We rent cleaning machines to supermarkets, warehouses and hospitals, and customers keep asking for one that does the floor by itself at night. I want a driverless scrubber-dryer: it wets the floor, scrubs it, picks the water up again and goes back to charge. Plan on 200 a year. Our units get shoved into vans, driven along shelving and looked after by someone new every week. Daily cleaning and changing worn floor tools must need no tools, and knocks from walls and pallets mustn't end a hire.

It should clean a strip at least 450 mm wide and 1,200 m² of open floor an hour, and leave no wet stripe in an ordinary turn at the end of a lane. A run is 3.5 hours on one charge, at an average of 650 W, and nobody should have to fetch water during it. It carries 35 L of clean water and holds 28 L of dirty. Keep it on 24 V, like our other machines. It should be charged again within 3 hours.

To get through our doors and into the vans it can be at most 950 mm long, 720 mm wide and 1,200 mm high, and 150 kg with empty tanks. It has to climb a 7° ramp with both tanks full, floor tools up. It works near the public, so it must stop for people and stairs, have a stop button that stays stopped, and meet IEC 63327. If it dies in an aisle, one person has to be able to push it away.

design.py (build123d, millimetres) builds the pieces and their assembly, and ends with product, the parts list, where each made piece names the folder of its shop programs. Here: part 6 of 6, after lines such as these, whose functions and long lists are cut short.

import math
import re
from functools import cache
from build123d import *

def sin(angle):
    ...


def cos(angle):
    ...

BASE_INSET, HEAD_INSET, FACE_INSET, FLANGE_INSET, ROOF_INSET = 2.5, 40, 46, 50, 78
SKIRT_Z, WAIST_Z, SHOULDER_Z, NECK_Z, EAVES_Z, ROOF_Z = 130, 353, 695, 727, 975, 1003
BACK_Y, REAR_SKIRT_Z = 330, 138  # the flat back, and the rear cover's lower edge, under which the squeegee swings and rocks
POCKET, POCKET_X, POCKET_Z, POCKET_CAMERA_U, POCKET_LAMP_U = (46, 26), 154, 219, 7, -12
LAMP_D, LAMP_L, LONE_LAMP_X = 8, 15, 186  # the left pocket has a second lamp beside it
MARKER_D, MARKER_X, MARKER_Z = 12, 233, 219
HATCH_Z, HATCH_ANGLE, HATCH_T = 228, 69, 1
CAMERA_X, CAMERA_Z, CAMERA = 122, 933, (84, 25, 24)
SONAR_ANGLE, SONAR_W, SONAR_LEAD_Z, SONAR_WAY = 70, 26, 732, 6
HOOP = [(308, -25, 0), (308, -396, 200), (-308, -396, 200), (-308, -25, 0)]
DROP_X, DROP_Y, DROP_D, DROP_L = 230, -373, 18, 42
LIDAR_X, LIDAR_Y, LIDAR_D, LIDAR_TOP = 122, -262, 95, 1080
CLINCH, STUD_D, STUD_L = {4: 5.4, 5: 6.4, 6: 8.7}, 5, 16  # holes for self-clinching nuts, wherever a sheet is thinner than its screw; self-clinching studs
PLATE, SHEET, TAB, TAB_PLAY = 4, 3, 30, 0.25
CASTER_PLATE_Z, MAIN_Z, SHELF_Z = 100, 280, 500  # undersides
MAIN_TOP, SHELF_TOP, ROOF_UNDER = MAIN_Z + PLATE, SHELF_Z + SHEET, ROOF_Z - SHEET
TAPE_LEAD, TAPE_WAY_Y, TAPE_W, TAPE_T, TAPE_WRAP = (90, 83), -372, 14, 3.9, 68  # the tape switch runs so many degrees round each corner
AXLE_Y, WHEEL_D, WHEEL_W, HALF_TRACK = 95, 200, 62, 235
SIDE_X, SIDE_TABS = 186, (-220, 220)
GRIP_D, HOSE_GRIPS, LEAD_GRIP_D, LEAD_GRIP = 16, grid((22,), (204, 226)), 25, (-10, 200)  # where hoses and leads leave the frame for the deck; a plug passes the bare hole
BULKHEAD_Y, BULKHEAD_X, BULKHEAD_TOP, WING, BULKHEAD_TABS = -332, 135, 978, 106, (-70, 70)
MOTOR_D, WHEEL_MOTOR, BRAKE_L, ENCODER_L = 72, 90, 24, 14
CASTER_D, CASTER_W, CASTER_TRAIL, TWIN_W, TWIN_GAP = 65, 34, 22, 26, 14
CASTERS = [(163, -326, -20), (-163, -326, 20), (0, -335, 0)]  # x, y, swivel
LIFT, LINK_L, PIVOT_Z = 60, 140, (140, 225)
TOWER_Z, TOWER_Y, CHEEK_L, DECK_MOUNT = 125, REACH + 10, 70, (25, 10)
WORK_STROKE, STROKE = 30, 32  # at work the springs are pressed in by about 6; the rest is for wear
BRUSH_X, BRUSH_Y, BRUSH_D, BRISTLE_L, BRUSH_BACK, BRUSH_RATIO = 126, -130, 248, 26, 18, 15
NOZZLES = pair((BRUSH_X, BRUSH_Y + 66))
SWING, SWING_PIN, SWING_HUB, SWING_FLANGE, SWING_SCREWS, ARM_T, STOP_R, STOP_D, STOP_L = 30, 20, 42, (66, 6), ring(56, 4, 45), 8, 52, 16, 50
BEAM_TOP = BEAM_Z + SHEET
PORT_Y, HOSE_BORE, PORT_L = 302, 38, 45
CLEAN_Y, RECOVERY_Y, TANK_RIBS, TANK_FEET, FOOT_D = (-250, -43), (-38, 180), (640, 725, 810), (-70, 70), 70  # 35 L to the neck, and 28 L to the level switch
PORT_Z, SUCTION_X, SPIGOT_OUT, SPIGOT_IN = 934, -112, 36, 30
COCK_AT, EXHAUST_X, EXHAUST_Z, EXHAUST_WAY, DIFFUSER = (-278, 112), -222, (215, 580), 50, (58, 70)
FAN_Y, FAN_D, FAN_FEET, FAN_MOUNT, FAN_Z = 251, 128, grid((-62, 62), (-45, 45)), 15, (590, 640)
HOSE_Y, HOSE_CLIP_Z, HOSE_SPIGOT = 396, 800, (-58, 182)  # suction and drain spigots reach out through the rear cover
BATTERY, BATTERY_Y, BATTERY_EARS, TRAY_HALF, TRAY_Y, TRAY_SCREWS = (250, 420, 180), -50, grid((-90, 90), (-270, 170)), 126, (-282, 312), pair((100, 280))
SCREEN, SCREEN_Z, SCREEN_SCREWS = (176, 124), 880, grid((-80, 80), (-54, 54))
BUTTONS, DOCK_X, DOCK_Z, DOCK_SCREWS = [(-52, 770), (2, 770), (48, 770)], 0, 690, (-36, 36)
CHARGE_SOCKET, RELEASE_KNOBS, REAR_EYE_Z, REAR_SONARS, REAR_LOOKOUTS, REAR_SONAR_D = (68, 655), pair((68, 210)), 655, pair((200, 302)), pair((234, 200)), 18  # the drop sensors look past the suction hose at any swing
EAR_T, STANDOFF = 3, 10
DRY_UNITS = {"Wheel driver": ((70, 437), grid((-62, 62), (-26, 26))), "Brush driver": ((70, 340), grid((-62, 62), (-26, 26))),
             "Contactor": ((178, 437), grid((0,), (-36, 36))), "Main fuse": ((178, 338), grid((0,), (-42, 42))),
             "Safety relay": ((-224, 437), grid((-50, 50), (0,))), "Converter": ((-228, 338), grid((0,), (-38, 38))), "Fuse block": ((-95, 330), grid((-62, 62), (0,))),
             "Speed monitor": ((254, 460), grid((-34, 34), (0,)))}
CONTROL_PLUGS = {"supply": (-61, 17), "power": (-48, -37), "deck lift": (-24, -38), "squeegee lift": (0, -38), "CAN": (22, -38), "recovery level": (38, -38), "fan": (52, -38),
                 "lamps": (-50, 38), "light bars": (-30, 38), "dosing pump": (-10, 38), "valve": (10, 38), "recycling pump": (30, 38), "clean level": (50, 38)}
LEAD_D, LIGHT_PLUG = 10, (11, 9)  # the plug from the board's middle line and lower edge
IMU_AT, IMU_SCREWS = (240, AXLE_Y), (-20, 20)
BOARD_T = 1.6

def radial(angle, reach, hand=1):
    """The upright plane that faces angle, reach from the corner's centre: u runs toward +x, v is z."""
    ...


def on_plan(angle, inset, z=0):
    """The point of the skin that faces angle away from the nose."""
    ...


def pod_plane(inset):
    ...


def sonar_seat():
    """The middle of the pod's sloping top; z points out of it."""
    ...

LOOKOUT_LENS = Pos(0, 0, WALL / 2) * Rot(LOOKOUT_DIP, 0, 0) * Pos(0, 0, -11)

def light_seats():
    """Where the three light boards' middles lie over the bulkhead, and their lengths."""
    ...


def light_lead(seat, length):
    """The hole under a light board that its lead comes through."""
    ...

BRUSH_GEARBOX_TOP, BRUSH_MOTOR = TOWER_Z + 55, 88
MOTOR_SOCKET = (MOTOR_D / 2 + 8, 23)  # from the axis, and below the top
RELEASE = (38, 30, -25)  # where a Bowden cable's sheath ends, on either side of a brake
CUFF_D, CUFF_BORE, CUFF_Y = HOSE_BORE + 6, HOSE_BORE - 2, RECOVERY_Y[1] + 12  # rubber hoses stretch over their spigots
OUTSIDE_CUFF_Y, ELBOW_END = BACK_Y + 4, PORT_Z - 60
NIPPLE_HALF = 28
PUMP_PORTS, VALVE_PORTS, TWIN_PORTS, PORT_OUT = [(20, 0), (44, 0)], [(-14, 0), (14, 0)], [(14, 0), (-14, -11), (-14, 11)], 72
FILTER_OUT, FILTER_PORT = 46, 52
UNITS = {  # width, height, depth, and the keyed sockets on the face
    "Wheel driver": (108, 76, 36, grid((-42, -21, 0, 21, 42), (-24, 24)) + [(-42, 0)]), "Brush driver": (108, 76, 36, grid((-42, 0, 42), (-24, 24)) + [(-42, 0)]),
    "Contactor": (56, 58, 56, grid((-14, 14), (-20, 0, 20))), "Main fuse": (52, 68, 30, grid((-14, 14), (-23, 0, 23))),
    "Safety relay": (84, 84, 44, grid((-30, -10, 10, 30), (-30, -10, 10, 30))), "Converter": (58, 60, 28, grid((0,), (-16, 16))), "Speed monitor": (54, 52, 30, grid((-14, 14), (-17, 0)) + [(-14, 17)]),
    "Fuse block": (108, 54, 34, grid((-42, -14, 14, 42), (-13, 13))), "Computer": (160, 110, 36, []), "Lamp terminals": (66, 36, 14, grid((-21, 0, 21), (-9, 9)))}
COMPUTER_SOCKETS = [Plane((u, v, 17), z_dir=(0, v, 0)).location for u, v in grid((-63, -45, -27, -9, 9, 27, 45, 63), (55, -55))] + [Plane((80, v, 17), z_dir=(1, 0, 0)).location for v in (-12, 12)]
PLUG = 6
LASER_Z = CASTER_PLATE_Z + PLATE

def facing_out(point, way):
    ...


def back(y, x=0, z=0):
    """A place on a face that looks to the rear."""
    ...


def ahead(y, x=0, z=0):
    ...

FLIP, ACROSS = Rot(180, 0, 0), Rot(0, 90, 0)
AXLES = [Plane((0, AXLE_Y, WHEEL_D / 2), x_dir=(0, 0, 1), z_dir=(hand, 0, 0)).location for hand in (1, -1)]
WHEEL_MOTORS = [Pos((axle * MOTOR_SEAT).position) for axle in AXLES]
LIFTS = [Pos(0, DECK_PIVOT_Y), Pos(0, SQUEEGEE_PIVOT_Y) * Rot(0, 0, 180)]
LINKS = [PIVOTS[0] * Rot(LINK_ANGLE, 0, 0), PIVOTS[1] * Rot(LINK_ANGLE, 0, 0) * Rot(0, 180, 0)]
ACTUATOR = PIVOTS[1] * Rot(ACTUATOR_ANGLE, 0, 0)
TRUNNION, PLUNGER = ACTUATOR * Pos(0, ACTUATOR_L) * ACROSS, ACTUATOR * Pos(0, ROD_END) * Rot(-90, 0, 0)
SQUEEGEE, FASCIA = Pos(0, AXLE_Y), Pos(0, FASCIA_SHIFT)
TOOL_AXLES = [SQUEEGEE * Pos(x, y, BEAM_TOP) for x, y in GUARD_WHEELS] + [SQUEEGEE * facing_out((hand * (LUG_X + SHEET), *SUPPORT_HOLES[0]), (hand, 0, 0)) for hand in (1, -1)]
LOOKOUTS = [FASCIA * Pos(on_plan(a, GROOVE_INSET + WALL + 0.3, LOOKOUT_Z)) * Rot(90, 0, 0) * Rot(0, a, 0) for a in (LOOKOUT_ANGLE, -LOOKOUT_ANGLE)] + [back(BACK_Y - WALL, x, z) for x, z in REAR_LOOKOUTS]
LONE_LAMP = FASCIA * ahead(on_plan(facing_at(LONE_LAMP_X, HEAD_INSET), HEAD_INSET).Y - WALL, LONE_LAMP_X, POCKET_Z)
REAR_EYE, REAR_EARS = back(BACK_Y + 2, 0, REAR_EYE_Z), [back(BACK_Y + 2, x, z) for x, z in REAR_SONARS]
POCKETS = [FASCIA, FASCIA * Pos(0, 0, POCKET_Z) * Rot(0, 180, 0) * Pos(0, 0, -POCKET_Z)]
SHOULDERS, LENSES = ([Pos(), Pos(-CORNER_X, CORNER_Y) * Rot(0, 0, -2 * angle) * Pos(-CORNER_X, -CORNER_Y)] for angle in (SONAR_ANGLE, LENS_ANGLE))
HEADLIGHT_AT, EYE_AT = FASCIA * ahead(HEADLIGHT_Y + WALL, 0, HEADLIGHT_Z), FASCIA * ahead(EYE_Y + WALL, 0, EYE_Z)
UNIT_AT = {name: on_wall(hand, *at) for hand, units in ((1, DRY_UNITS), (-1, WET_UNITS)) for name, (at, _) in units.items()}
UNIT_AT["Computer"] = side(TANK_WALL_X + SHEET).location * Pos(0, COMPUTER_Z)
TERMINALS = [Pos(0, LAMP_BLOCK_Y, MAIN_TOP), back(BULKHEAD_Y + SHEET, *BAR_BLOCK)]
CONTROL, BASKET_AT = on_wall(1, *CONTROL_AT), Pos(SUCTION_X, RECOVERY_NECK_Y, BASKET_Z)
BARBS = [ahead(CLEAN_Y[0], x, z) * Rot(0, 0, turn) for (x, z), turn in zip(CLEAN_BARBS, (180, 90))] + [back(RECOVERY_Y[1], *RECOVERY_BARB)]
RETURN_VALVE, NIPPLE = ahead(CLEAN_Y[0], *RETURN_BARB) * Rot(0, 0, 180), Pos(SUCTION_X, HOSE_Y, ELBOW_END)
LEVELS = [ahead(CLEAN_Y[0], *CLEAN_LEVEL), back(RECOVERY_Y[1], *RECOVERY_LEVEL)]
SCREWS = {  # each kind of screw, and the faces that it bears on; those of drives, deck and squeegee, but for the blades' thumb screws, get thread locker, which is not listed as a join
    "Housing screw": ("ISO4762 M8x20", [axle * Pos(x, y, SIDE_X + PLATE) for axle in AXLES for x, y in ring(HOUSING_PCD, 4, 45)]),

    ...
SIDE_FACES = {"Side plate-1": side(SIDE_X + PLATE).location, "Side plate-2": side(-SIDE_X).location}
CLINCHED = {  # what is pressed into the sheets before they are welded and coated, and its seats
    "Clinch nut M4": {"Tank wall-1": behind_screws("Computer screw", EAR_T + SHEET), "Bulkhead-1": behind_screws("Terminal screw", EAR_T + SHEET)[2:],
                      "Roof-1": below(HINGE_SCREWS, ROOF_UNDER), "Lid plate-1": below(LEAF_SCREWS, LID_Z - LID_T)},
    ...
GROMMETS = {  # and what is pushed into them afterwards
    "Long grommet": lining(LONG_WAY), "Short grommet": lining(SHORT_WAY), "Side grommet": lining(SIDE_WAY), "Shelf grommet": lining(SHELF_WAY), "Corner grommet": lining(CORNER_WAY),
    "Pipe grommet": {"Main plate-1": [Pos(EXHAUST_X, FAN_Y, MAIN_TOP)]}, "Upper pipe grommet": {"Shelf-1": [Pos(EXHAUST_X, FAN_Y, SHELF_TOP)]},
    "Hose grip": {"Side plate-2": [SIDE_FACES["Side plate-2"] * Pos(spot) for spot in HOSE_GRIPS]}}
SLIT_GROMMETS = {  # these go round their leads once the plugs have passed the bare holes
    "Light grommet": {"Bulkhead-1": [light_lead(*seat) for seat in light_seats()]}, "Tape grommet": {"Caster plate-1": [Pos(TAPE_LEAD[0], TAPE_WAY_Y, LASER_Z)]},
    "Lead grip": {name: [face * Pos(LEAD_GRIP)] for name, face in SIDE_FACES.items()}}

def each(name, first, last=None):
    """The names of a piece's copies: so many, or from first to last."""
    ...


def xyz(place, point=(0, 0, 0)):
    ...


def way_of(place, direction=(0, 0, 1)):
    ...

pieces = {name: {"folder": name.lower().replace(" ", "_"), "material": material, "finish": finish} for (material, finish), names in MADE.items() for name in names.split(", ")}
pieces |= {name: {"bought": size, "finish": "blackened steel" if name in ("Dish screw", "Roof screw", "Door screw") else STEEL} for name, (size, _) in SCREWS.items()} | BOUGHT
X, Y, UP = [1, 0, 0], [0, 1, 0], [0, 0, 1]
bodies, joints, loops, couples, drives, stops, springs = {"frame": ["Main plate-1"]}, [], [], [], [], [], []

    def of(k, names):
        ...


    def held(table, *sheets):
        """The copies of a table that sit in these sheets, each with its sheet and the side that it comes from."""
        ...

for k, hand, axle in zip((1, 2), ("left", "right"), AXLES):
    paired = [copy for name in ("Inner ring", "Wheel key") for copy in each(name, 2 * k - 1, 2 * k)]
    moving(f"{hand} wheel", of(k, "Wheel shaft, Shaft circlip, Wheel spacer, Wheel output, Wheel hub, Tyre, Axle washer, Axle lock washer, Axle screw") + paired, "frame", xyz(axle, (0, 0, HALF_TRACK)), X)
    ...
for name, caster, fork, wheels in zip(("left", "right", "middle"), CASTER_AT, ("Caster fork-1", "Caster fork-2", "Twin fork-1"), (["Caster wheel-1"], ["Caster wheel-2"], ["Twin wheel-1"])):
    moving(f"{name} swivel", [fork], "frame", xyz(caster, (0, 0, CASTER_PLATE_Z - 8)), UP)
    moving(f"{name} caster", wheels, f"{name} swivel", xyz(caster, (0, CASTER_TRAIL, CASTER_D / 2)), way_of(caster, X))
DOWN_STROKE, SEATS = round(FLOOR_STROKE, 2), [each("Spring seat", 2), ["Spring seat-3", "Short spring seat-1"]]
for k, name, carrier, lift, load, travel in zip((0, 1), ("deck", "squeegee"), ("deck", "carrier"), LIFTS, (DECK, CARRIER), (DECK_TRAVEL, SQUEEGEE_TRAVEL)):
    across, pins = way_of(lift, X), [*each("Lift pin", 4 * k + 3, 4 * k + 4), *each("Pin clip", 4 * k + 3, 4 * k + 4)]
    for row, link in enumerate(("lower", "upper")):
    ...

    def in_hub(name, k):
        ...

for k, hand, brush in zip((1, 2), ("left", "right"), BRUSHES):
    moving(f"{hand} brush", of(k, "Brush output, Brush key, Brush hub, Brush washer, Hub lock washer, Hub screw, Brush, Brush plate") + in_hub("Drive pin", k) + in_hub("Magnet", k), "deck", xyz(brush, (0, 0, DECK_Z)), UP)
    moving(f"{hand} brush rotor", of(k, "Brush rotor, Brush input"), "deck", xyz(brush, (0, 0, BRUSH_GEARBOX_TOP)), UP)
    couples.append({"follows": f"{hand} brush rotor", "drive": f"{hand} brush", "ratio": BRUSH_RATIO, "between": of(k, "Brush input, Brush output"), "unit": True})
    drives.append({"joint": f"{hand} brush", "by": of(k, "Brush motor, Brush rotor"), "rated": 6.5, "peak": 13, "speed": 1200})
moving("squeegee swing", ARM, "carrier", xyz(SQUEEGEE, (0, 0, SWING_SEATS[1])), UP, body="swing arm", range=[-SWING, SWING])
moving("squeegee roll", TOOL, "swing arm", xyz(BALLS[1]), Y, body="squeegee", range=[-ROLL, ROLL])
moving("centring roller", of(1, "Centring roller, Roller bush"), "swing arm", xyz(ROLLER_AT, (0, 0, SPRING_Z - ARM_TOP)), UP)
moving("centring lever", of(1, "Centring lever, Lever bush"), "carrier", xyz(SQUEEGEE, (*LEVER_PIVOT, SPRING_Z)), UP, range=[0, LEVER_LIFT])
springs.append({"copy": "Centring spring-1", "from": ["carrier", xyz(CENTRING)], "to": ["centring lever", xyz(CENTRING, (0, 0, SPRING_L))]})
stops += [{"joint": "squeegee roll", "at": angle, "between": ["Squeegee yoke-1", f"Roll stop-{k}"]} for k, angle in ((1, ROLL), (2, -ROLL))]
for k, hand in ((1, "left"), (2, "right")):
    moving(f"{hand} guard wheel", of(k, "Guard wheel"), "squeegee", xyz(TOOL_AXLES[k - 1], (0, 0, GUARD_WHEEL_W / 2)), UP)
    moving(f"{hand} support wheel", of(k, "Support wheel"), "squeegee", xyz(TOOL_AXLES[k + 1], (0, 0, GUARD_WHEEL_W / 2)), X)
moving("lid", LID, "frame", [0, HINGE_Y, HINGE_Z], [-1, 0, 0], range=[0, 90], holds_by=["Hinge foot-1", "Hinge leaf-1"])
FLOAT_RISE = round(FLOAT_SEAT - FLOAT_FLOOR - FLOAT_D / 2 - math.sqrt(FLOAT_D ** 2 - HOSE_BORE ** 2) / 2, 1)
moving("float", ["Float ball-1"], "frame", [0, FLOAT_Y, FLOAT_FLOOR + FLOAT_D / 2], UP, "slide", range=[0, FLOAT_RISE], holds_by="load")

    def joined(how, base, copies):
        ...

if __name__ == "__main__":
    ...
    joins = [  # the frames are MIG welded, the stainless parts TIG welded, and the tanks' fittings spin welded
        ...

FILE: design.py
        *joined("glue", "Visor-1", each("Long light bar", 4) + each("Short light bar", 2) + of(1, "Left pillar, Right pillar, Brow")),
        *joined("glue", "Left pillar-1", ["Left pane-1", "Lens-1", "Shoulder pod-1"]), *joined("glue", "Right pillar-1", ["Right pane-1", "Lens-2", "Shoulder pod-2"]),
        ["Brow pod-1", "Brow-1", "glue"], ["Pod window-1", "Brow pod-1", "glue"],
        *joined("glue", "Lid plate-1", of(1, "Lid dome, Clean gasket"))]

    # ------------------------------------------------------------ order of assembly
    DOWN, FORE, AFT = [0, 0, -1], [0, -1, 0], Y

    def put(copies, way=None, travel=40, **more):
        """A step; way is the side that the copies come from."""
        return {"put": [copies] if isinstance(copies, str) else copies, **({"from": way, "travel": travel} if way else {}), **more}

    def group(name, *steps):
        return {"group": name, "steps": list(steps)}

    def drive_in(name, first=1, last=None):
        """The steps that drive these screws, one for each direction."""
        size, seats = SCREWS[name]
        ways = {}
        for k in range(first, (last or len(seats)) + 1):
            ways.setdefault(tuple(way_of(seats[k - 1])), []).append(f"{name}-{k}")
        return [put(copies, list(way), float(size.split("x")[1]) + 2) for way, copies in ways.items()]

    def push_in(table, *sheets):
        sides = {}
        for copy, _, way in held(table, *sheets):
            sides.setdefault(tuple(way), []).append(copy)
        return [put(copies, list(way), STUD_L + 2 if any("Stud" in copy for copy in copies) else 8) for way, copies in sides.items()]

    def clinched(sheet):
        """A sheet, with its nuts and studs pressed in."""
        return [put(sheet), *push_in(CLINCHED, sheet)]

    def weld_on(way, *sheets):
        return [step for sheet in sheets for step in (group(sheet.lower(), *clinched(sheet)), put(f"@{sheet.lower()}", way, 20))]

    def railed(k, wall, inward):
        return [group(wall.lower(), *clinched(wall), put(f"Tray rail-{k}", inward, 10)), put(f"@{wall.lower()}", UP, 20)]

    def lookout(k):
        mount = LOOKOUTS[k - 1]
        return [put(f"Lookout mount-{k}", way_of(mount, DOWN), 15), put(f"Drop sensor-{k + 2}", way_of(mount * LOOKOUT_LENS, DOWN), 45)]

    def drive_unit(k):
        out, inward = way_of(AXLES[k - 1]), way_of(AXLES[k - 1], DOWN)
        return [group(f"drive {k}", put(f"Bearing housing-{k}"), put(f"Wheel shaft-{k}", out, 130),
                      put(of(2 * k - 1, "Inner ring, Outer ring"), inward, 80), put(f"Shaft circlip-{k}", inward, 70),
                      put(of(2 * k, "Inner ring, Outer ring"), out, 80), put(f"Bore circlip-{k}", out, 65), put(f"Wheel spacer-{k}", out, 65), put(f"Lip seal-{k}", out, 65),
                      put(each("Wheel key", 2 * k - 1, 2 * k), UP, 10), put(of(k, "Wheel gearbox, Wheel output, Wheel input"), inward, 70),
                      put(of(k, "Wheel motor, Wheel rotor, Wheel brake, Wheel encoder"), UP), *drive_in("Motor screw", 4 * k - 3, 4 * k),
                      *drive_in("Gearbox screw", 4 * k - 3, 4 * k)),
                put(f"@drive {k}", path=[[70 * inward[0], 0, 0], [0, 0, -260]]), *drive_in("Housing screw", 4 * k - 3, 4 * k)]

    def wheel(k):
        out, inward = way_of(AXLES[k - 1]), way_of(AXLES[k - 1], DOWN)
        return [put(of(k, "Wheel hub, Tyre"), out, 60), put(f"Axle washer-{k}", out, 20), put(f"Axle lock washer-{k}", out, 20), *drive_in("Axle screw", k, k),
                put(f"Tip roller-{k}", inward, 20), put(f"Tip axle-{k}", inward, 40), put(f"Tip nut-{k}", out, 12)]

    def link(n):
        place = LIFTS[(n - 1) // 2] * LINKS[(n - 1) % 2]
        return group(f"link {n}", put(f"Lift link-{n}"), put(each("Link bush", 4 * n - 3, 4 * n - 2), way_of(place, X), 8), put(each("Link bush", 4 * n - 1, 4 * n), way_of(place, (-1, 0, 0)), 8))

    def pinned(*numbers):
        lift = LIFTS[(numbers[0] - 1) // 4]
        return [put([f"Lift pin-{n}" for n in numbers], way_of(lift, (-1, 0, 0)), 110), put([f"Pin clip-{n}" for n in numbers], UP, 14)]

    def linkage(k, spring):
        """Links, plunger and actuator, fitted to their tower on the bench; screwing the plunger home sets its spring."""
        lift, n = LIFTS[k], k + 1
        left, right, along, toward_frame = way_of(lift, X), way_of(lift, (-1, 0, 0)), way_of(lift * PLUNGER), way_of(lift * PLUNGER, DOWN)
        return [link(2 * k + 1), put(f"@link {2 * k + 1}", way_of(lift, (0, -1, 0.15)), 70), *pinned(4 * k + 3),
                put(f"Trunnion-{n}", right, 110), put(f"Shaft circlip-{n + 2}", left, 12), put(f"Plunger-{n}", along, 95),
                put(SEATS[k][1], toward_frame, 70), put(spring, toward_frame, 70), put(SEATS[k][0], toward_frame, 40),
                group(f"actuator {n}", put(of(n, "Actuator case, Actuator rod")), put(f"Pin sleeve-{2 * n - 1}", left, 12), put(f"Pin sleeve-{2 * n}", right, 12)), put(f"@actuator {n}", toward_frame, 20),
                link(2 * k + 2), put(f"@link {2 * k + 2}", UP, 50), *pinned(4 * k + 4)]

    WING_WAYS = [way_of(seat) for seat, _ in light_seats()]
    order = [
        *clinched("Main plate-1"), put(each("Side plate", 2) + each("Deck cheek", 2) + each("Squeegee cheek", 2), DOWN, 20), put(each("Axle rib", 4), DOWN, 20),
        *railed(1, "Dry wall-1", [-1, 0, 0]), *railed(2, "Wet wall-1", X),
        put("Caster plate-1", DOWN, 20), put("Bumper hoop-1", DOWN, 20), *push_in(GROMMETS, "Main plate-1", "Dry wall-1", *SIDE_FACES),
        *drive_unit(1), *drive_unit(2),
        put(of(1, "Caster stem, Caster fork, Caster wheel"), DOWN), put(of(2, "Caster stem, Caster fork, Caster wheel"), DOWN), put(of(1, "Twin stem, Twin fork, Twin wheel"), DOWN), put(each("Caster nut", 3), UP, 16),
        put(of(1, "Laser, Laser window"), UP, 30), put("Inertial unit-1", UP), put(each("Sensor screw", 2), path=[[0, 0, 14], [0, -60, 0]]), *drive_in("Sensor screw", 3, 4),
        group("deck", *clinched("Deck plate-1"), put("Deck rim-1", DOWN), put("Deck skirt-1", DOWN), put("Skirt strap-1", DOWN, 60), *drive_in("Skirt screw"),
              group("tower", put("Tower foot-1"), put(each("Tower cheek", 2), UP, 10)), put(each("Deck mount", 4), UP, 10), put("@tower", UP), put(each("Tower nut", 4), UP, 12), *linkage(0, "Deck spring-1"), put(each("Nozzle", 2), UP, 12),
              *[put(of(k, "Brush gearbox, Brush output, Brush input"), UP) for k in (1, 2)], *drive_in("Brush motor screw"), *[put(of(k, "Brush motor, Brush rotor"), UP) for k in (1, 2)], *drive_in("Motor screw", 9, 16),
              put(each("Brush key", 2), X, 8),
              *[step for k in (1, 2) for step in (group(f"hub {k}", put(f"Brush hub-{k}"), put(in_hub("Drive pin", k) + in_hub("Magnet", k), DOWN, 12)), put(f"@hub {k}", DOWN, 30))],
              put(each("Brush washer", 2), DOWN, 10), put(each("Hub lock washer", 2), DOWN, 10), *drive_in("Hub screw")),
        put("@deck", path=[[0, 0, -12], [0, 35, 0], [0, 10, -40], [0, 0, -240]]), *pinned(1, 2), *push_in(SLIT_GROMMETS, *SIDE_FACES), *wheel(1), *wheel(2),
        group("carrier", put("Swing foot-1"), put(each("Tower cheek", 3, 4), UP, 10), put("Swing pin-1", DOWN, 15), put("Spring post-1", DOWN, 10), put(of(2, "Swing inner ring, Swing outer ring"), DOWN, 35),
              group("lever", put("Centring lever-1"), put("Lever bush-1", UP, 12)), put("@lever", DOWN, 20), put("Lever pivot-1", DOWN, 32),
              group("arm", put("Squeegee arm-1"), put("Stop pin-1", UP, 10),
                    group("swing hub", put("Swing hub-1"), put(of(1, "Swing inner ring, Swing outer ring"), DOWN, 15)),
                    put("@swing hub", UP, 20), *drive_in("Flange screw"), group("roller", put("Centring roller-1"), put("Roller bush-1", UP, 25)), put("@roller", UP, 45),
                    *drive_in("Roll stop"), *drive_in("Pitch bolt"), put(each("Pitch nut", 2), UP, 26),
                    group("yoke", put("Squeegee yoke-1"), *[put(of(k, "Yoke race, Yoke ball"), UP, 12) for k in (1, 2)]), put("@yoke", UP, 22), put(each("Pitch nut", 3, 4), UP, 12)),
              put("@arm", DOWN, 45), put("Swing washer-1", DOWN, 12), put("Hub lock washer-3", DOWN, 10), *drive_in("Swing screw"),
              put("Centring spring-1", [-1, 0, 0], 30), *linkage(1, "Squeegee spring-1")),
        put("@carrier", DOWN, 280), *pinned(5, 6),
        group("squeegee", put("Squeegee beam-1"), put(of(1, "Rear blade wall, Front blade wall"), DOWN), put(["Suction port-1", *each("Support lug", 2)], UP), *drive_in("Beam stud"),
              put(of(1, "Rear blade, Front blade"), DOWN), put(of(1, "Rear strap, Front strap"), DOWN, 50), *drive_in("Blade screw"),
              *[step for k, (name, nut, axle) in enumerate(zip(each("Guard wheel", 2) + each("Support wheel", 2), each("Shoulder nut", 2) + each("Support nut", 2), TOOL_AXLES), 1)
                for step in (put(name, way_of(axle), 20), put(f"Shoulder screw-{k}", way_of(axle), 28), put(nut, way_of(axle, DOWN), 9))]),
        put(of(1, ", ".join(DRY_UNITS)), X), put(each("Pump", 2) + each("Strainer", 2) + of(1, "Solenoid valve, Coarse filter, Fine filter"), [-1, 0, 0]), *drive_in("Unit screw"), put("Drain cock-1", UP, 55),
        put(each("Board standoff", 7, 10), X, 8), put("Control board-1", X), *drive_in("Board screw", 7, 10),
        group("upper frame", *clinched("Shelf-1"), put(of(1, "High tank rail, Low tank rail"), UP, 10), *weld_on(UP, *each("Tank wall", 2), "Bulkhead-1"), *push_in(GROMMETS, "Shelf-1", "Bulkhead-1")), put("@upper frame", UP), *drive_in("Shelf screw"),
        put("Lamp terminals-1", UP), put("Lamp terminals-2", AFT), *drive_in("Terminal screw"),
        put("Computer-1", X), put("Depth camera-1", FORE), *drive_in("Computer screw"), *drive_in("Camera screw"), *push_in(SLIT_GROMMETS, "Bulkhead-1"),
        *[step for k, way, board in zip((1, 2, 3), WING_WAYS, each("Long light board", 2) + ["Short light board-1"]) for step in (put(each("Board standoff", 2 * k - 1, 2 * k), way, 8), put(board, way))], *drive_in("Board screw", 1, 6),
        put("Tape switch-1", FORE, 160), *push_in(SLIT_GROMMETS, "Caster plate-1"), put("Bumper bar-1", FORE, 60),
        *[step for k, hand, name in ((1, 1, "Left"), (2, -1, "Right")) for step in (group(f"guard {k}", put(f"{name} guard-1"), put(f"Drop sensor-{k}", DOWN, 50)), put(f"@guard {k}", [hand * 0.7, -0.7, 0], 80))],
        group("fascia", put("Fascia-1"), put(of(1, "Headlight, Vision camera") + each("Cover block", 2) + each("Top block", 2), AFT, 30), *drive_in("Dish screw"), *lookout(1), *lookout(2),
              put(of(1, "Copper strip, Service flap") + each("Sensor pocket", 2) + each("Marker lamp", 2), FORE), put(each("Pocket camera", 2) + each("Pocket lamp", 3), FORE),
              *[put(f"Side hatch-{k}", way_of(radial(HATCH_ANGLE, 0, hand).location)) for k, hand in ((1, 1), (2, -1))]),
        put("@fascia", FORE, 230), *drive_in("Block screw", 1, 2), *drive_in("Top screw"),
        group("shell", put("Front shell-1"), put(each("Cover block", 3, 6), AFT, 30)),
        put("@shell", FORE, 220), *drive_in("Block screw", 3, 6),
        group("head", put("Visor-1"), put(each("Long light bar", 4) + each("Short light bar", 2), FORE, 12), put("Brow-1", FORE),
              *[step for k, way, name in zip((1, 2), WING_WAYS, ("Left", "Right")) for step in (
                  group(f"pillar {k}", put(f"{name} pillar-1"), put([f"{name} pane-1", f"Lens-{k}"], [-v for v in way], 20)), put(f"@pillar {k}", way))],
              put("Brow pod-1", way_of(pod_plane(0).location), 90), put("Pod window-1", way_of(pod_plane(0).location), 12),
              *[put(f"{name}-{k}", way_of(place * sonar_seat().location), 20) for name in ("Shoulder pod", "Sonar") for k, place in zip((1, 2), SHOULDERS)]),
        put("@head", path=[[0, 0, 1], [0, -200, 0]]), *drive_in("Head screw"),
        group("clean tank", put("Clean tank-1"), put(each("Tank barb", 2) + of(1, "Return valve, Level switch"), FORE, 70)), put("@clean tank", UP, 520),
        group("recovery tank", put("Recovery tank-1"), put(of(1, "Hose spigot, Drain spigot, Tank spigot") + ["Tank barb-3"], AFT, 70), put("Level switch-2", AFT, 70),
              put(of(1, "Float cage, Float ball"), path=[[0, -46, 0], [0, 0, 200]])),
        put("@recovery tank", UP, 520), put(each("Fan mount", 4), UP, 10),
        group("fan", put("Fan-1"), put("Muffler-1", [-1, 0, 0], 30), put("Air duct-1", UP, 30), put("Exhaust elbow-1", [-1, 0, 0], 30), put("Hose clamp-4", DOWN, 25)), put("@fan", AFT, 60), *drive_in("Fan screw"),
        put("Exhaust pipe-1", DOWN, 450), group("diffuser", put("Diffuser-1"), put("Hose clamp-5", UP, 25)), put("@diffuser", path=[[0, 0, -30], [0, 100, 0]]),
        group("battery", *clinched("Battery tray-1"), put("Battery-1", UP), put(each("Battery nut", 4), UP, 12)), put("@battery", AFT, 620), put(each("Tray bolt", 2) + each("Tray stop", 2), path=[[0, 0, 60], [0, 80, 0]]),
        group("roof", *clinched("Roof-1"), put(of(1, "Lidar, Lidar window"), UP), *drive_in("Lidar screw"), put(of(1, "Clean filler, Recovery filler"), UP), put("Roof seal-1", UP, 10)),
        put("@roof", UP, 50), *drive_in("Roof screw"), group("basket", put("Debris basket-1"), put(each("Basket end", 2), UP, 150)), put("@basket", UP, 160),
        group("cap", put("Recovery cap-1"), put("Cap grip-1", UP, 10), put("Recovery gasket-1", DOWN, 10)), put("@cap", UP, 20),
        group("lid", *clinched("Lid plate-1"), put("Lid dome-1", UP), put("Clean gasket-1", DOWN), put("Lid knob-1", UP), *drive_in("Knob screw"),
              *[put(of(k, "Hinge foot, Hinge leaf"), UP) for k in (1, 2)], *drive_in("Leaf screw")),
        put("@lid", UP), *drive_in("Hinge screw"),
        group("rear cover", put("Rear cover-1"), put(of(1, "Touchscreen, Stop button, Key switch, Reset button, Charge socket, Dock contacts, Hose clip") + each("Release knob", 2) + each("Rear sonar", 2) + ["Pocket camera-3"], AFT, 50),
              put(each("Switch nut", 6), FORE, 45), *drive_in("Console screw"), *lookout(3), *lookout(4)),
        put("@rear cover", AFT, 130), *drive_in("Panel screw", 17, 18), put(of(1, "Service door, Push handle"), AFT), *drive_in("Door screw"), *drive_in("Handle screw"),
        group("suction hose", put("Suction elbow-1"), put("Hose clamp-1", FORE, 25), put("Hose clamp-3", DOWN, 25), put("Hose nipple-1", DOWN, 35)), put("@suction hose", AFT, 60),
        group("drain hose", put("Drain hose-1"), put("Hose clamp-2", FORE, 25)), put("@drain hose", AFT, 60),  # the clamps lie outside the cover, and are tightened last
        put(each("Panel standoff", 2), X, 15), put(each("Panel standoff", 3, 4), [-1, 0, 0], 15), put(of(1, "Side panel, Side door"), X, 100), put(of(2, "Side panel, Side door"), [-1, 0, 0], 100),
        *drive_in("Panel screw", 1, 16), *drive_in("Thumb screw"),
        *[put(of(k, "Brush, Brush plate"), path=[[0, 0, -44], [hand * 330, 0, 0]]) for k, hand in ((1, 1), (2, -1))],  # from the side, under the raised deck
        put("@squeegee", AFT, 150), put(each("Slip washer", 2), UP, 20), put(each("Thumb nut", 2), UP, 20)]

    # ------------------------------------------------------------ cables and hoses
    def socket(unit, k, place=None):
        _, _, depth, sockets = UNITS[unit]
        return (place or UNIT_AT[unit]) * Pos(*sockets[k], depth + PLUG)

    def terminal(block_number, k):
        return socket("Lamp terminals", k, TERMINALS[block_number])

    def computer(k):
        return UNIT_AT["Computer"] * COMPUTER_SOCKETS[k] * Pos(0, 0, PLUG)

    def control(plug):
        return CONTROL * Pos(*CONTROL_PLUGS[plug], STANDOFF + BOARD_T + 7)

    def battery(x, z):
        return back(BATTERY_Y + BATTERY[1] / 2 + 14, x, MAIN_TOP + SHEET + z)

    def port(unit, ports, k):
        return UNIT_AT[unit] * Pos(*ports[k], PORT_OUT)

    def filter_port(unit, hand):
        return UNIT_AT[unit] * facing_out((hand * FILTER_PORT, -6, FILTER_OUT), (hand, 0, 0))

    def pump_plug(unit):
        return UNIT_AT[unit] * facing_out((-42, 25, 30), Y)

    def barb(k):
        return BARBS[k] * facing_out((24, 0, 15), X)

    def behind(place, depth):
        return place * Pos(0, 0, -depth) * FLIP

    def station(body, spot, way):
        return [body, [round(v, 2) for v in spot], [round(v, 3) for v in Vector(*way).normalized()]]

    def cable(d, finish, start, legs, end, *tail):
        """A run along the frame between two sockets that look along their z. Each leg goes along its axes to a coordinate, or level with the end;
        the bends have a radius of 3.5 d. The tail leads on to a body that moves, with slack for its travel."""
        points, goal = [list(start.position)], list(end.position)
        for leg in legs.split():
            axes = dict(re.findall(r"([xyz])(-?\d*)", leg))
            points.append([float(axes[axis] or last) if axis in axes else v for axis, v, last in zip("xyz", points[-1], goal)])
        if len(points) > 2:
            points[-2] = [v if "xyz"[k] in axes else goal[k] for k, v in enumerate(points[-2])]
        points = [Vector(*p) for p in points[:-1] + [goal]]
        through = [station("frame", points[0], points[1] - points[0])]
        for a, b, c in zip(points, points[1:], points[2:]):
            r = min(3.5 * d, (b - a).length * (0.95 if a == points[0] else 0.49), (c - b).length * (0.95 if c == points[-1] else 0.49))
            through += [station("frame", b - (b - a).normalized() * r, b - a), station("frame", b + (c - b).normalized() * r, c - b)]
        return {"d": d, "finish": finish, "through": through + [station("frame", points[-1], points[-1] - points[-2]), *tail]}

    def twin(finish, *course):
        """The two leads of a switch, side by side."""
        run = cable(3, finish, *course)
        return [run | {"d": 2, "through": [station(body, Vector(spot) + (by, by, by), way) for body, spot, way in run["through"]]} for by in (-0.7, 0.7)]

    def gripped(hand, y, z):
        return facing_out((hand * (SIDE_X + PLATE + 2), y, z), (hand, 0, 0)), station("frame", (hand * (SIDE_X - 2), y, z), (-hand, 0, 0))

    def to_brush(hand):
        """The lead leaves the frame half way down the deck's travel, and reaches its motor in a free U."""
        x, y, z = hand * BRUSH_X, BRUSH_Y + MOTOR_SOCKET[0], BRUSH_GEARBOX_TOP + BRUSH_MOTOR - MOTOR_SOCKET[1]
        bow = [station("frame", (hand * 97, 10, LEAD_GRIP[1]), (-hand, 0, 0)), station("frame", (hand * 62, -20, LEAD_GRIP[1] + 2), FORE), station("deck", (x - hand * 25, y + 25, z), (hand, 0, 0))]
        return *gripped(hand, *LEAD_GRIP), *bow, station("deck", (x, y, z), FORE)

    def to_nozzle(k):
        """Each hose arches over to its nozzle, and is tautest with the deck up."""
        (x, y), top = NOZZLES[k], TOWER_Z + 24
        loop = station("deck", (-30, -20, 186), FORE) if x < 0 else station("deck", (-20, 14, 268), (1, -0.2, 0))
        return *gripped(-1, *HOSE_GRIPS[1 - k]), loop, station("deck", (x - math.copysign(40, x), y, top + 40), (x, 0, 0)), station("deck", (x, y, top), DOWN)

    def to_actuator(k, name):
        gears = LIFTS[k] * ACTUATOR
        return facing_out((30, xyz(LIFTS[k], (0, -42, 0))[1], 215), X), station(f"{name} actuator", xyz(gears, (0, 16, -34)), way_of(gears, Y))

    def to_sonar(hand):
        inside, hole, seat = (on_plan(hand * SONAR_ANGLE, inset, z) for inset, z in ((72, SONAR_LEAD_Z), (FLANGE_INSET, SONAR_LEAD_Z), (22, SONAR_LEAD_Z - 3)))
        return facing_out(inside, (-hand, 0, 0)), station("frame", hole, hole - inside), station("frame", seat, seat - hole)

    def to_drop_sensor(hand):
        sensor, way = Vector(hand * DROP_X, DROP_Y, LASER_Z + 3), Vector(hand * sin(35), -cos(35))
        return facing_out(sensor - way * 70 + (0, 0, 14), UP), station("frame", sensor - way * 54, way), station("frame", sensor - way * DROP_D / 2, way)

    def to_light(k):
        hole = light_lead(*light_seats()[k])
        return (facing_out(Vector(xyz(hole, (0, 0, -10))) + (0, 10), AFT), station("frame", xyz(hole), way_of(hole)),
                station("frame", xyz(hole, (0, LEAD_D + LIGHT_PLUG[1] - 6, STANDOFF + BOARD_T + 2.4)), UP))

    def on_wheel_motor(k, reach, z):
        return WHEEL_MOTORS[k] * facing_out((0, reach, WHEEL_MOTOR + z), AFT)

    def on_button(k):
        return facing_out((BUTTONS[k][0], BACK_Y - 34, BUTTONS[k][1] - 10), DOWN)

    def on_knob(k):
        return facing_out((RELEASE_KNOBS[k][0], BACK_Y - 34, RELEASE_KNOBS[k][1] + 10), UP)

    def to_tape():
        x, z = TAPE_LEAD
        return facing_out((x, TAPE_WAY_Y, LASER_Z + 8), UP), station("frame", (x, TAPE_WAY_Y, CASTER_PLATE_Z - 2), DOWN), station("frame", (x, TAPE_WAY_Y - 13, z), FORE), station("frame", (x, HOOP[1][1], z), FORE)

    def dock(u):
        return behind(back(BACK_Y, DOCK_X + u, DOCK_Z), 12)

    def in_pocket(k, x, y):
        return POCKETS[k] * back(y, POCKET_X + x, POCKET_Z)

    def to_lookout(k):
        lead = behind(LOOKOUTS[k] * LOOKOUT_LENS, DROP_L)
        return facing_out(Vector(xyz(lead, (0, 0, 12))) + (0, 0, 12), UP), station("frame", xyz(lead), way_of(lead, DOWN))

    def on_panel(spot):
        return ahead(BACK_Y - 42, *spot)

    def to_brake(k):
        x, y, z = RELEASE
        return WHEEL_MOTORS[k] * back(y, math.copysign(x + 1, -RELEASE_KNOBS[k][0]), WHEEL_MOTOR + z)

    # Battery: 25.6 V, 100 Ah, 100 A from its protection circuit, which the key wakes. The dock charges it at 29 V, 50 A, over 16 mm2, or a
    #   charger in the rear socket at 20 A, over 2.5 mm2; the charge port has its own fuse, and leaves the contacts dead until it senses the dock.
    # Main rail, 25.6 V, 70 A slow fuse, 16 mm2: to the contactor, and on by 10 mm2 to the fuse block's permanent side (converter 7.5 A,
    #   the control board's logic and lamps 2 A, safety relay 2 A).
    # Switched rail, 25.6 V, behind the contactor and its precharge, 10 mm2 each: wheel driver (2 x 25 A peak), brush driver (2 x 20 A peak),
    #   and the fuse block's switched side (fan 20 A, the control board's power stage 7.5 A).
    # Wheel driver: both wheel motors (phases and Hall sensors), their spring brakes (24 V, 0.5 A) and encoders; it ramps them at 0.6 m/s2.
    #   Without power, the two knobs on the back open the brakes by Bowden cables. Brush driver: both brush motors.
    # Control board: on the switched rail the two lift actuators (bridges, 2 A), both pumps and the valve (low-side switches); on the permanent
    #   one lamps, light bars and its logic (3.3 V, 1 A), which sets the fan's speed and reads its tacho and the two level switches.
    #   The water stops when the recovery tank is full, when the fan races on a shut float or a blocked hose, ahead of any turn tighter
    #   than R250, and when CAN falls silent.
    # Safety relay, an input pair each: stop button, bumper tape (four wires), the laser's safety outputs, and the six drop sensors, which it
    #   feeds at 24 V. The stop button opens two paths, the contactor, which cuts all six drives, the fan and the water, and both drivers' safe
    #   torque off; the brakes close, and it stays so until the reset, and until the mirror contact shows the contactor open.
    #   Laser, tape and drop sensors trip safe torque off and the brakes alone; these clear by themselves.
    # Speed monitor, on the relay's safe bus and supply: the second output of each encoder, and the contacts of each release knob. While a knob
    #   is out, the relay holds safe torque off. It mutes the sensors at one end only while neither wheel turns toward that end, nor runs
    #   faster than 0.1 m/s; the computer can't command it.
    # 12 V rail, 8 A, from the converter: the computer, which feeds lidar and touchscreen, and on 5 V the cameras, sonars and inertial unit.
    #   CAN runs from the battery through the computer and both drivers to the control board, and from the computer to the safety relay.
    # The runs are tied to the frame every 150 mm, and the water hoses have ear clamps on their barbs; ties and clamps are left out
    PLUS, POWER, SIGNAL, SAFETY, WATER = "red rubber", "black rubber", "grey rubber", "yellow rubber", "#b9d4e0 rubber"
    cables = [
        cable(12, WATER, barb(0), "x-230 y x-247z x", port("Clean strainer", VALVE_PORTS, 0)),
        cable(12, WATER, port("Clean strainer", VALVE_PORTS, 1), "x-256 yz x", port("Dosing pump", PUMP_PORTS, 0)),
        cable(12, WATER, port("Dosing pump", PUMP_PORTS, 1), "x-246 yz x", port("Solenoid valve", TWIN_PORTS, 0)),
        cable(12, WATER, port("Solenoid valve", TWIN_PORTS, 1), "x-246 yz x", *to_nozzle(1)),
        cable(12, WATER, port("Solenoid valve", TWIN_PORTS, 2), "x-246 yz x", *to_nozzle(0)),
        cable(12, WATER, barb(2), "x-248 yz x", port("Recycling strainer", VALVE_PORTS, 0)),
        cable(12, WATER, port("Recycling strainer", VALVE_PORTS, 1), "x-270 yz x", port("Recycling pump", PUMP_PORTS, 0)),
        cable(12, WATER, port("Recycling pump", PUMP_PORTS, 1), "x-254 z x y", filter_port("Coarse filter", -1)),
        cable(12, WATER, filter_port("Coarse filter", 1), "y", filter_port("Fine filter", -1)),
        cable(12, WATER, filter_port("Fine filter", 1), "y-156 x-254 z620 x-228z740 z y x", RETURN_VALVE * facing_out((24, 0, 12), X)),
        cable(12, WATER, barb(1), "z590 x-236 y x-278z350 z", Pos(*COCK_AT, MAIN_TOP + 44)),
        cable(5, POWER, on_panel(RELEASE_KNOBS[0]), "y", to_brake(0)),
        cable(5, POWER, on_panel(RELEASE_KNOBS[1]), "y", to_brake(1)),
        cable(8, PLUS, battery(104, 108), "y246 x206 z y x", socket("Main fuse", 4)),
        cable(8, POWER, battery(104, 86), "y258 x206 z y x", socket("Main fuse", 3)),
        cable(8, PLUS, socket("Main fuse", 5), "x234 z x", socket("Contactor", 5)),
        cable(8, PLUS, dock(11), "y266 x214 y202 z y258 x y", battery(44, 108)),
        cable(8, POWER, dock(-11), "y266 x-66 y210 x206 z428 y270 x146 z x y", battery(44, 86)),
        cable(7, POWER, on_panel(CHARGE_SOCKET), "y222 z560 x234 z x y", battery(74, 99)),
        cable(7, POWER, socket("Brush driver", 0), "x226 y-58 z y x", *to_brush(1)),
        cable(7, POWER, socket("Brush driver", 2), "x234 y-78 z228 x178 z272 x-178 z228 x-222 z276 y z x", *to_brush(-1)),
        cable(6, PLUS, socket("Contactor", 2), "x230 z408 y z x", socket("Wheel driver", 9)),
        cable(6, PLUS, socket("Contactor", 0), "x226 z y x", socket("Brush driver", 5)),
        cable(6, POWER, socket("Main fuse", 2), "x238 z y x", socket("Wheel driver", 7)),
        cable(6, POWER, socket("Main fuse", 0), "x206 y x", socket("Brush driver", 4)),
        cable(6, PLUS, socket("Contactor", 1), "x226 y114 x274 y z x", socket("Fuse block", 7)),
        cable(6, PLUS, socket("Contactor", 3), "x226 y230 z492 y z x", socket("Fuse block", 5)),
        cable(6, POWER, socket("Main fuse", 1), "x214 y10 z268 y z x", socket("Fuse block", 6)),
        cable(7, POWER, socket("Wheel driver", 8), "x234 z356 y178 z x y", on_wheel_motor(0, MOTOR_SOCKET[0], -MOTOR_SOCKET[1])),
        cable(7, POWER, socket("Wheel driver", 6), "x246 y190 z216 x118 z260 x z y", on_wheel_motor(1, MOTOR_SOCKET[0], -MOTOR_SOCKET[1])),
        cable(6, POWER, socket("Fuse block", 2), "x226 z512 y z604 x82 z x", facing_out((50, FAN_Y, 554), X)),
        cable(5, POWER, socket("Fuse block", 0), "x202 z364 y z x", socket("Converter", 0)),
        cable(4, POWER, socket("Fuse block", 3), "x194 z368 x166 y z x", control("supply")),
        cable(5, POWER, socket("Fuse block", 4), "x222 y z x", control("power")),
        cable(5, POWER, socket("Converter", 1), "x198 y-158 x270 y-118 x z520 y z", computer(9)),
        cable(4, POWER, socket("Fuse block", 1), "x190 y x218 z x", socket("Safety relay", 12)),
        cable(4, POWER, socket("Wheel driver", 4), "x242 z348 y182 z204 x z y", on_wheel_motor(0, MOTOR_SOCKET[0], 10)),
        cable(4, POWER, socket("Wheel driver", 2), "x226 z304 y182 z232 x114 z272 x-78 z x y", on_wheel_motor(1, MOTOR_SOCKET[0], 10)),
        cable(4, SIGNAL, socket("Wheel driver", 5), "x218 z420 y178 z236 x134 z x y", on_wheel_motor(0, 22, BRAKE_L + 5)),
        cable(4, SIGNAL, socket("Wheel driver", 3), "x246 y198 z236 x62 z x y", on_wheel_motor(1, 22, BRAKE_L + 5)),
        cable(5, POWER, control("deck lift"), "x182 z292 y x122 z x", *to_actuator(0, "deck")),
        cable(5, POWER, control("squeegee lift"), "x210 z248 y318 x50 y z x", *to_actuator(1, "squeegee")),
        cable(4, POWER, control("dosing pump"), "x166 z444 y-130 z484 y-290 x y z", pump_plug("Dosing pump")),
        cable(4, POWER, control("recycling pump"), "x178 y318 z508 x z380 y z", pump_plug("Recycling pump")),
        cable(4, POWER, control("valve"), "x190 z380 y-290 x y z", UNIT_AT["Solenoid valve"] * facing_out((-34, 16, 25), Y)),
        cable(4, SAFETY, socket("Safety relay", 14), "x250 y182 x222 z472 y218 z y x", socket("Contactor", 4)),
        cable(4, SAFETY, socket("Safety relay", 15), "x202 y-158 z y x", socket("Wheel driver", 10)),
        cable(4, SAFETY, socket("Safety relay", 13), "x250 y x206 z x", socket("Brush driver", 6)),
        cable(4, SAFETY, socket("Safety relay", 11), "x198 z492 x250 y z676 x z", on_button(0)),
        *twin(SAFETY, socket("Safety relay", 7), "x194 z492 x174 y202 x202 z748 x y z", on_button(2)),
        cable(4, SAFETY, socket("Safety relay", 6), "x210 z y-180 x184 y x", socket("Speed monitor", 4)),
        cable(3, SAFETY, socket("Speed monitor", 0), "x182 z420 y320 z y156 x y", on_wheel_motor(0, 22, BRAKE_L + 11)),
        cable(3, SAFETY, socket("Speed monitor", 1), "x186 z416 x166 y320 z y160 x y", on_wheel_motor(1, 22, BRAKE_L + 11)),
        cable(3, SAFETY, socket("Speed monitor", 2), "x182 y320 x150 z256 y x z", on_knob(0)),
        cable(3, SAFETY, socket("Speed monitor", 3), "x214 y320 z232 x y z", on_knob(1)),
        cable(3, SAFETY, socket("Safety relay", 0), "x194 y-318 x114 z148 x z y", back(-349, 20, 126)),
        cable(3, SAFETY, socket("Safety relay", 1), "x194 y-314 x114 z136 y x z", *to_tape()),
        cable(3, SAFETY, socket("Safety relay", 4), "x194 z384 y x150 z136 x z", *to_drop_sensor(1)),
        cable(3, SAFETY, socket("Safety relay", 5), "x198 z308 y-290 x-114 y z136 x z", *to_drop_sensor(-1)),
        cable(3, SAFETY, socket("Safety relay", 2), "x194 y x z", *to_lookout(0)),
        cable(3, SAFETY, socket("Safety relay", 3), "x194 y x z", *to_lookout(1)),
        cable(3, SAFETY, socket("Safety relay", 8), "x254 y294 z260 x y z", *to_lookout(2)),
        cable(3, SAFETY, socket("Safety relay", 9), "x258 z288 y298 z260 x y z", *to_lookout(3)),
        *twin(SIGNAL, on_button(1), "z700 x186 y318 z384 y230 x z y", battery(74, 116)),
        cable(4, SIGNAL, battery(74, 82), "y218 z344 x114 z372 x278 z564 y x z", computer(15)),
        cable(4, SIGNAL, computer(11), "z520 x274 z548 y-66 x238 z x190 y x", socket("Wheel driver", 1)),
        cable(4, SIGNAL, socket("Wheel driver", 0), "x198 z y x", socket("Brush driver", 3)),
        cable(4, SIGNAL, socket("Brush driver", 1), "x198 y z x", control("CAN")),
        cable(3, SIGNAL, control("fan"), "x234 z488 y214 z612 y x74 z x", facing_out((50, FAN_Y, 566), X)),
        *twin(SIGNAL, control("clean level"), "x166 z492 y-286 x46 z x y", LEVELS[0] * Pos(0, 0, 12)),
        *twin(SIGNAL, control("recovery level"), "x242 z480 y222 z x y", LEVELS[1] * Pos(0, 0, 12)),
        cable(4, POWER, control("lamps"), "x206 y x z", terminal(0, 5)),
        cable(4, POWER, control("light bars"), "x226 z524 y-262 z x y", terminal(1, 2)),
        cable(3, POWER, terminal(0, 3), "z336 y-338 z y", behind(HEADLIGHT_AT, 24)),
        cable(3, POWER, terminal(0, 4), "z316 x y-306 z y", in_pocket(0, POCKET_LAMP_U, LAMP_L - 343)),
        cable(3, POWER, terminal(0, 4) * Pos(5, -4), "z316 x166 y-314 z228 y-294 z204 y x z", LONE_LAMP * facing_out((0, -LAMP_D / 2, 3 - LAMP_L), FORE)),
        cable(3, POWER, terminal(0, 0), "z316 x y-306 z y", in_pocket(1, POCKET_LAMP_U, LAMP_L - 343)),
        cable(3, POWER, terminal(0, 2), "z328 x138 y-306 z272 y-330 x198 y-278 z x y", FASCIA * back(-304, MARKER_X, MARKER_Z)),
        cable(3, POWER, terminal(0, 1), "z320 x-118 z272 x-210 y-278 x z y", FASCIA * back(-304, -MARKER_X, MARKER_Z)),
        cable(3, POWER, terminal(1, 5), "y-278 x z y", *to_light(1)),
        cable(3, POWER, terminal(1, 1), "y-254 z x y", *to_light(0)),
        cable(3, POWER, terminal(1, 0), "y-294 z756 x z y", *to_light(2)),
        cable(6, SIGNAL, computer(4), "z740 y-258 x y-322 z944 y z", facing_out((LIDAR_X, LIDAR_Y - 8, ROOF_Z - 10), DOWN)),
        cable(5, SIGNAL, computer(14), "z y278 x y", ahead(BACK_Y - 26, 50, SCREEN_Z)),
        cable(4, SIGNAL, computer(0), "z724 y-258 x50 y z x", facing_out((CAMERA_X - CAMERA[0] / 2, BULKHEAD_Y - 12, CAMERA_Z), (-1, 0, 0))),
        cable(4, SIGNAL, computer(8), "z788 y-262 x y-314 z y", behind(EYE_AT, 24)),
        cable(4, SIGNAL, computer(10), "z724 x262 z520 y-130 x230 z300 x178 y-326 x118 z220 x z y", back(-349, -20, 126)),
        cable(3, SIGNAL, computer(1), "z528 y-102 x254 z504 x230 z292 x y-318 z240 y-294 z y", in_pocket(0, POCKET_CAMERA_U, -319)),
        cable(3, SIGNAL, computer(3), "z532 x250 y-318 x206 z412 x z240 y-298 z y", in_pocket(1, POCKET_CAMERA_U, -319)),
        cable(3, SIGNAL, computer(2), "z y-258 x206 y x", *to_sonar(1)),
        cable(3, SIGNAL, computer(6), "z780 y-262 z804 x-218 z y x", *to_sonar(-1)),
        cable(4, SIGNAL, computer(5), "z528 x274 y-186 z y x", socket("Safety relay", 10)),
        cable(3, SIGNAL, computer(17), "y290 z676 x z y", behind(REAR_EYE, 22)),
        cable(3, SIGNAL, computer(7), "z552 x270 y274 z x y", behind(REAR_EARS[0], 20)),
        cable(3, SIGNAL, computer(16), "y182 x-222 z x y", behind(REAR_EARS[1], 20)),
        cable(3, SIGNAL, computer(13), "z520 x266 y238 x z472 y62 z340 y z", Pos(*IMU_AT, MAIN_TOP + 16)),
        {"d": CUFF_D, "finish": POWER,  # the corrugated stretch hose: its cuffs lie on nipple and port, and its bow gives the slack for lift and swing
         "through": [station("frame", (x, HOSE_Y, z), DOWN) for x, z in ((SUCTION_X, ELBOW_END - 3), (SUCTION_X, ELBOW_END - NIPPLE_HALF), (-262, 535))]
         + [station("squeegee", (0, AXLE_Y + PORT_Y, BEAM_TOP + PORT_L + z), DOWN) for z in (30, -25)]}]

    def scrub(mm, turns):
        spin = round(math.degrees(2 * mm / CASTER_D))
        return {"roll": mm, "left brush": 360 * turns, "right brush": -360 * turns, "left caster": spin, "right caster": spin}

    def tools_at(stroke):
        """Once a tool is on the floor, the rest of the stroke goes into its spring."""
        return {f"{name} {joint}": value for name in ("deck", "squeegee") for joint, value in (("lift", stroke), ("float", round(max(stroke - DOWN_STROKE, 0), 2)))}

    product = {
        "name": "Autonomous floor scrubber-dryer",
        "yearly": 200,
        "pieces": pieces, "bodies": bodies, "joins": joins, "joints": joints, "loops": loops, "couples": couples, "drives": drives,
        "stops": [*stops, *[{"joint": "squeegee swing", "at": angle, "between": ["Stop pin-1", "Swing foot-1"]} for angle in (-SWING, SWING)],
                  {"joint": "lid", "at": 0, "between": ["Clean gasket-1", "Roof-1"]}, {"joint": "lid", "at": 90, "between": ["Hinge leaf-1", "Hinge foot-1"]},
                  *[{"joint": "float", "at": rise, "between": ["Float ball-1", "Float cage-1"]} for rise in (0, FLOAT_RISE)]],
        "springs": springs, "followers": [{"joint": "centring lever", "between": ["Centring lever-1", "Centring roller-1"], "toward": -1}],
        "rolls": {"along": FORE, "wheels": [["left wheel", "Tyre-1"], ["right wheel", "Tyre-2"], ["middle caster", "Twin wheel-1"]]},
        "tools": [{"on": "Deck plate-1", "at": [0, BRUSH_Y, LIFT], "payload_kg": 0},
                  {"on": "Clean tank-1", "at": [0, sum(CLEAN_Y) / 2, 745], "payload_kg": 35}, {"on": "Recovery tank-1", "at": [0, sum(RECOVERY_Y) / 2, 690], "payload_kg": 28}],
        "carries": [{"on": ["Clean tank-1"], "newtons": 345}, {"on": ["Recovery tank-1"], "newtons": 275}],
        "cables": cables,
        "order": order,
        "show": [{"move": tools_at(DOWN_STROKE) | {"left swivel": -CASTERS[0][2], "right swivel": -CASTERS[1][2]}, "seconds": 1}, {"move": tools_at(WORK_STROKE), "seconds": 0.3}, {"light": True, "seconds": 0.3},
                 {"move": scrub(600, 4.5), "seconds": 1.9, "steady": True}, {"move": scrub(800, 6) | {"squeegee swing": 22}, "seconds": 0.7, "steady": True},
                 {"move": scrub(1000, 7.5) | {"squeegee swing": 0}, "seconds": 0.7, "steady": True},
                 {"move": tools_at(DOWN_STROKE), "seconds": 0.2}, {"move": tools_at(0), "seconds": 0.8}, {"move": {"lid": 80}, "seconds": 1}, {"move": {"lid": 0}, "seconds": 0.7}],
        "spec": {"size": [856, 650, 1080], "grams": 150000, "volts": 24, "watts": 650, "run_hours": 3.5,
                 "flows": [{"of": "air", "bar": 0.12, "in": [SUCTION_X, HOSE_Y, ELBOW_END - NIPPLE_HALF + 5], "out": [EXHAUST_X, FAN_Y, EXHAUST_Z[0] + 5], "open": {"float": 0}, "bore": 25}]}}
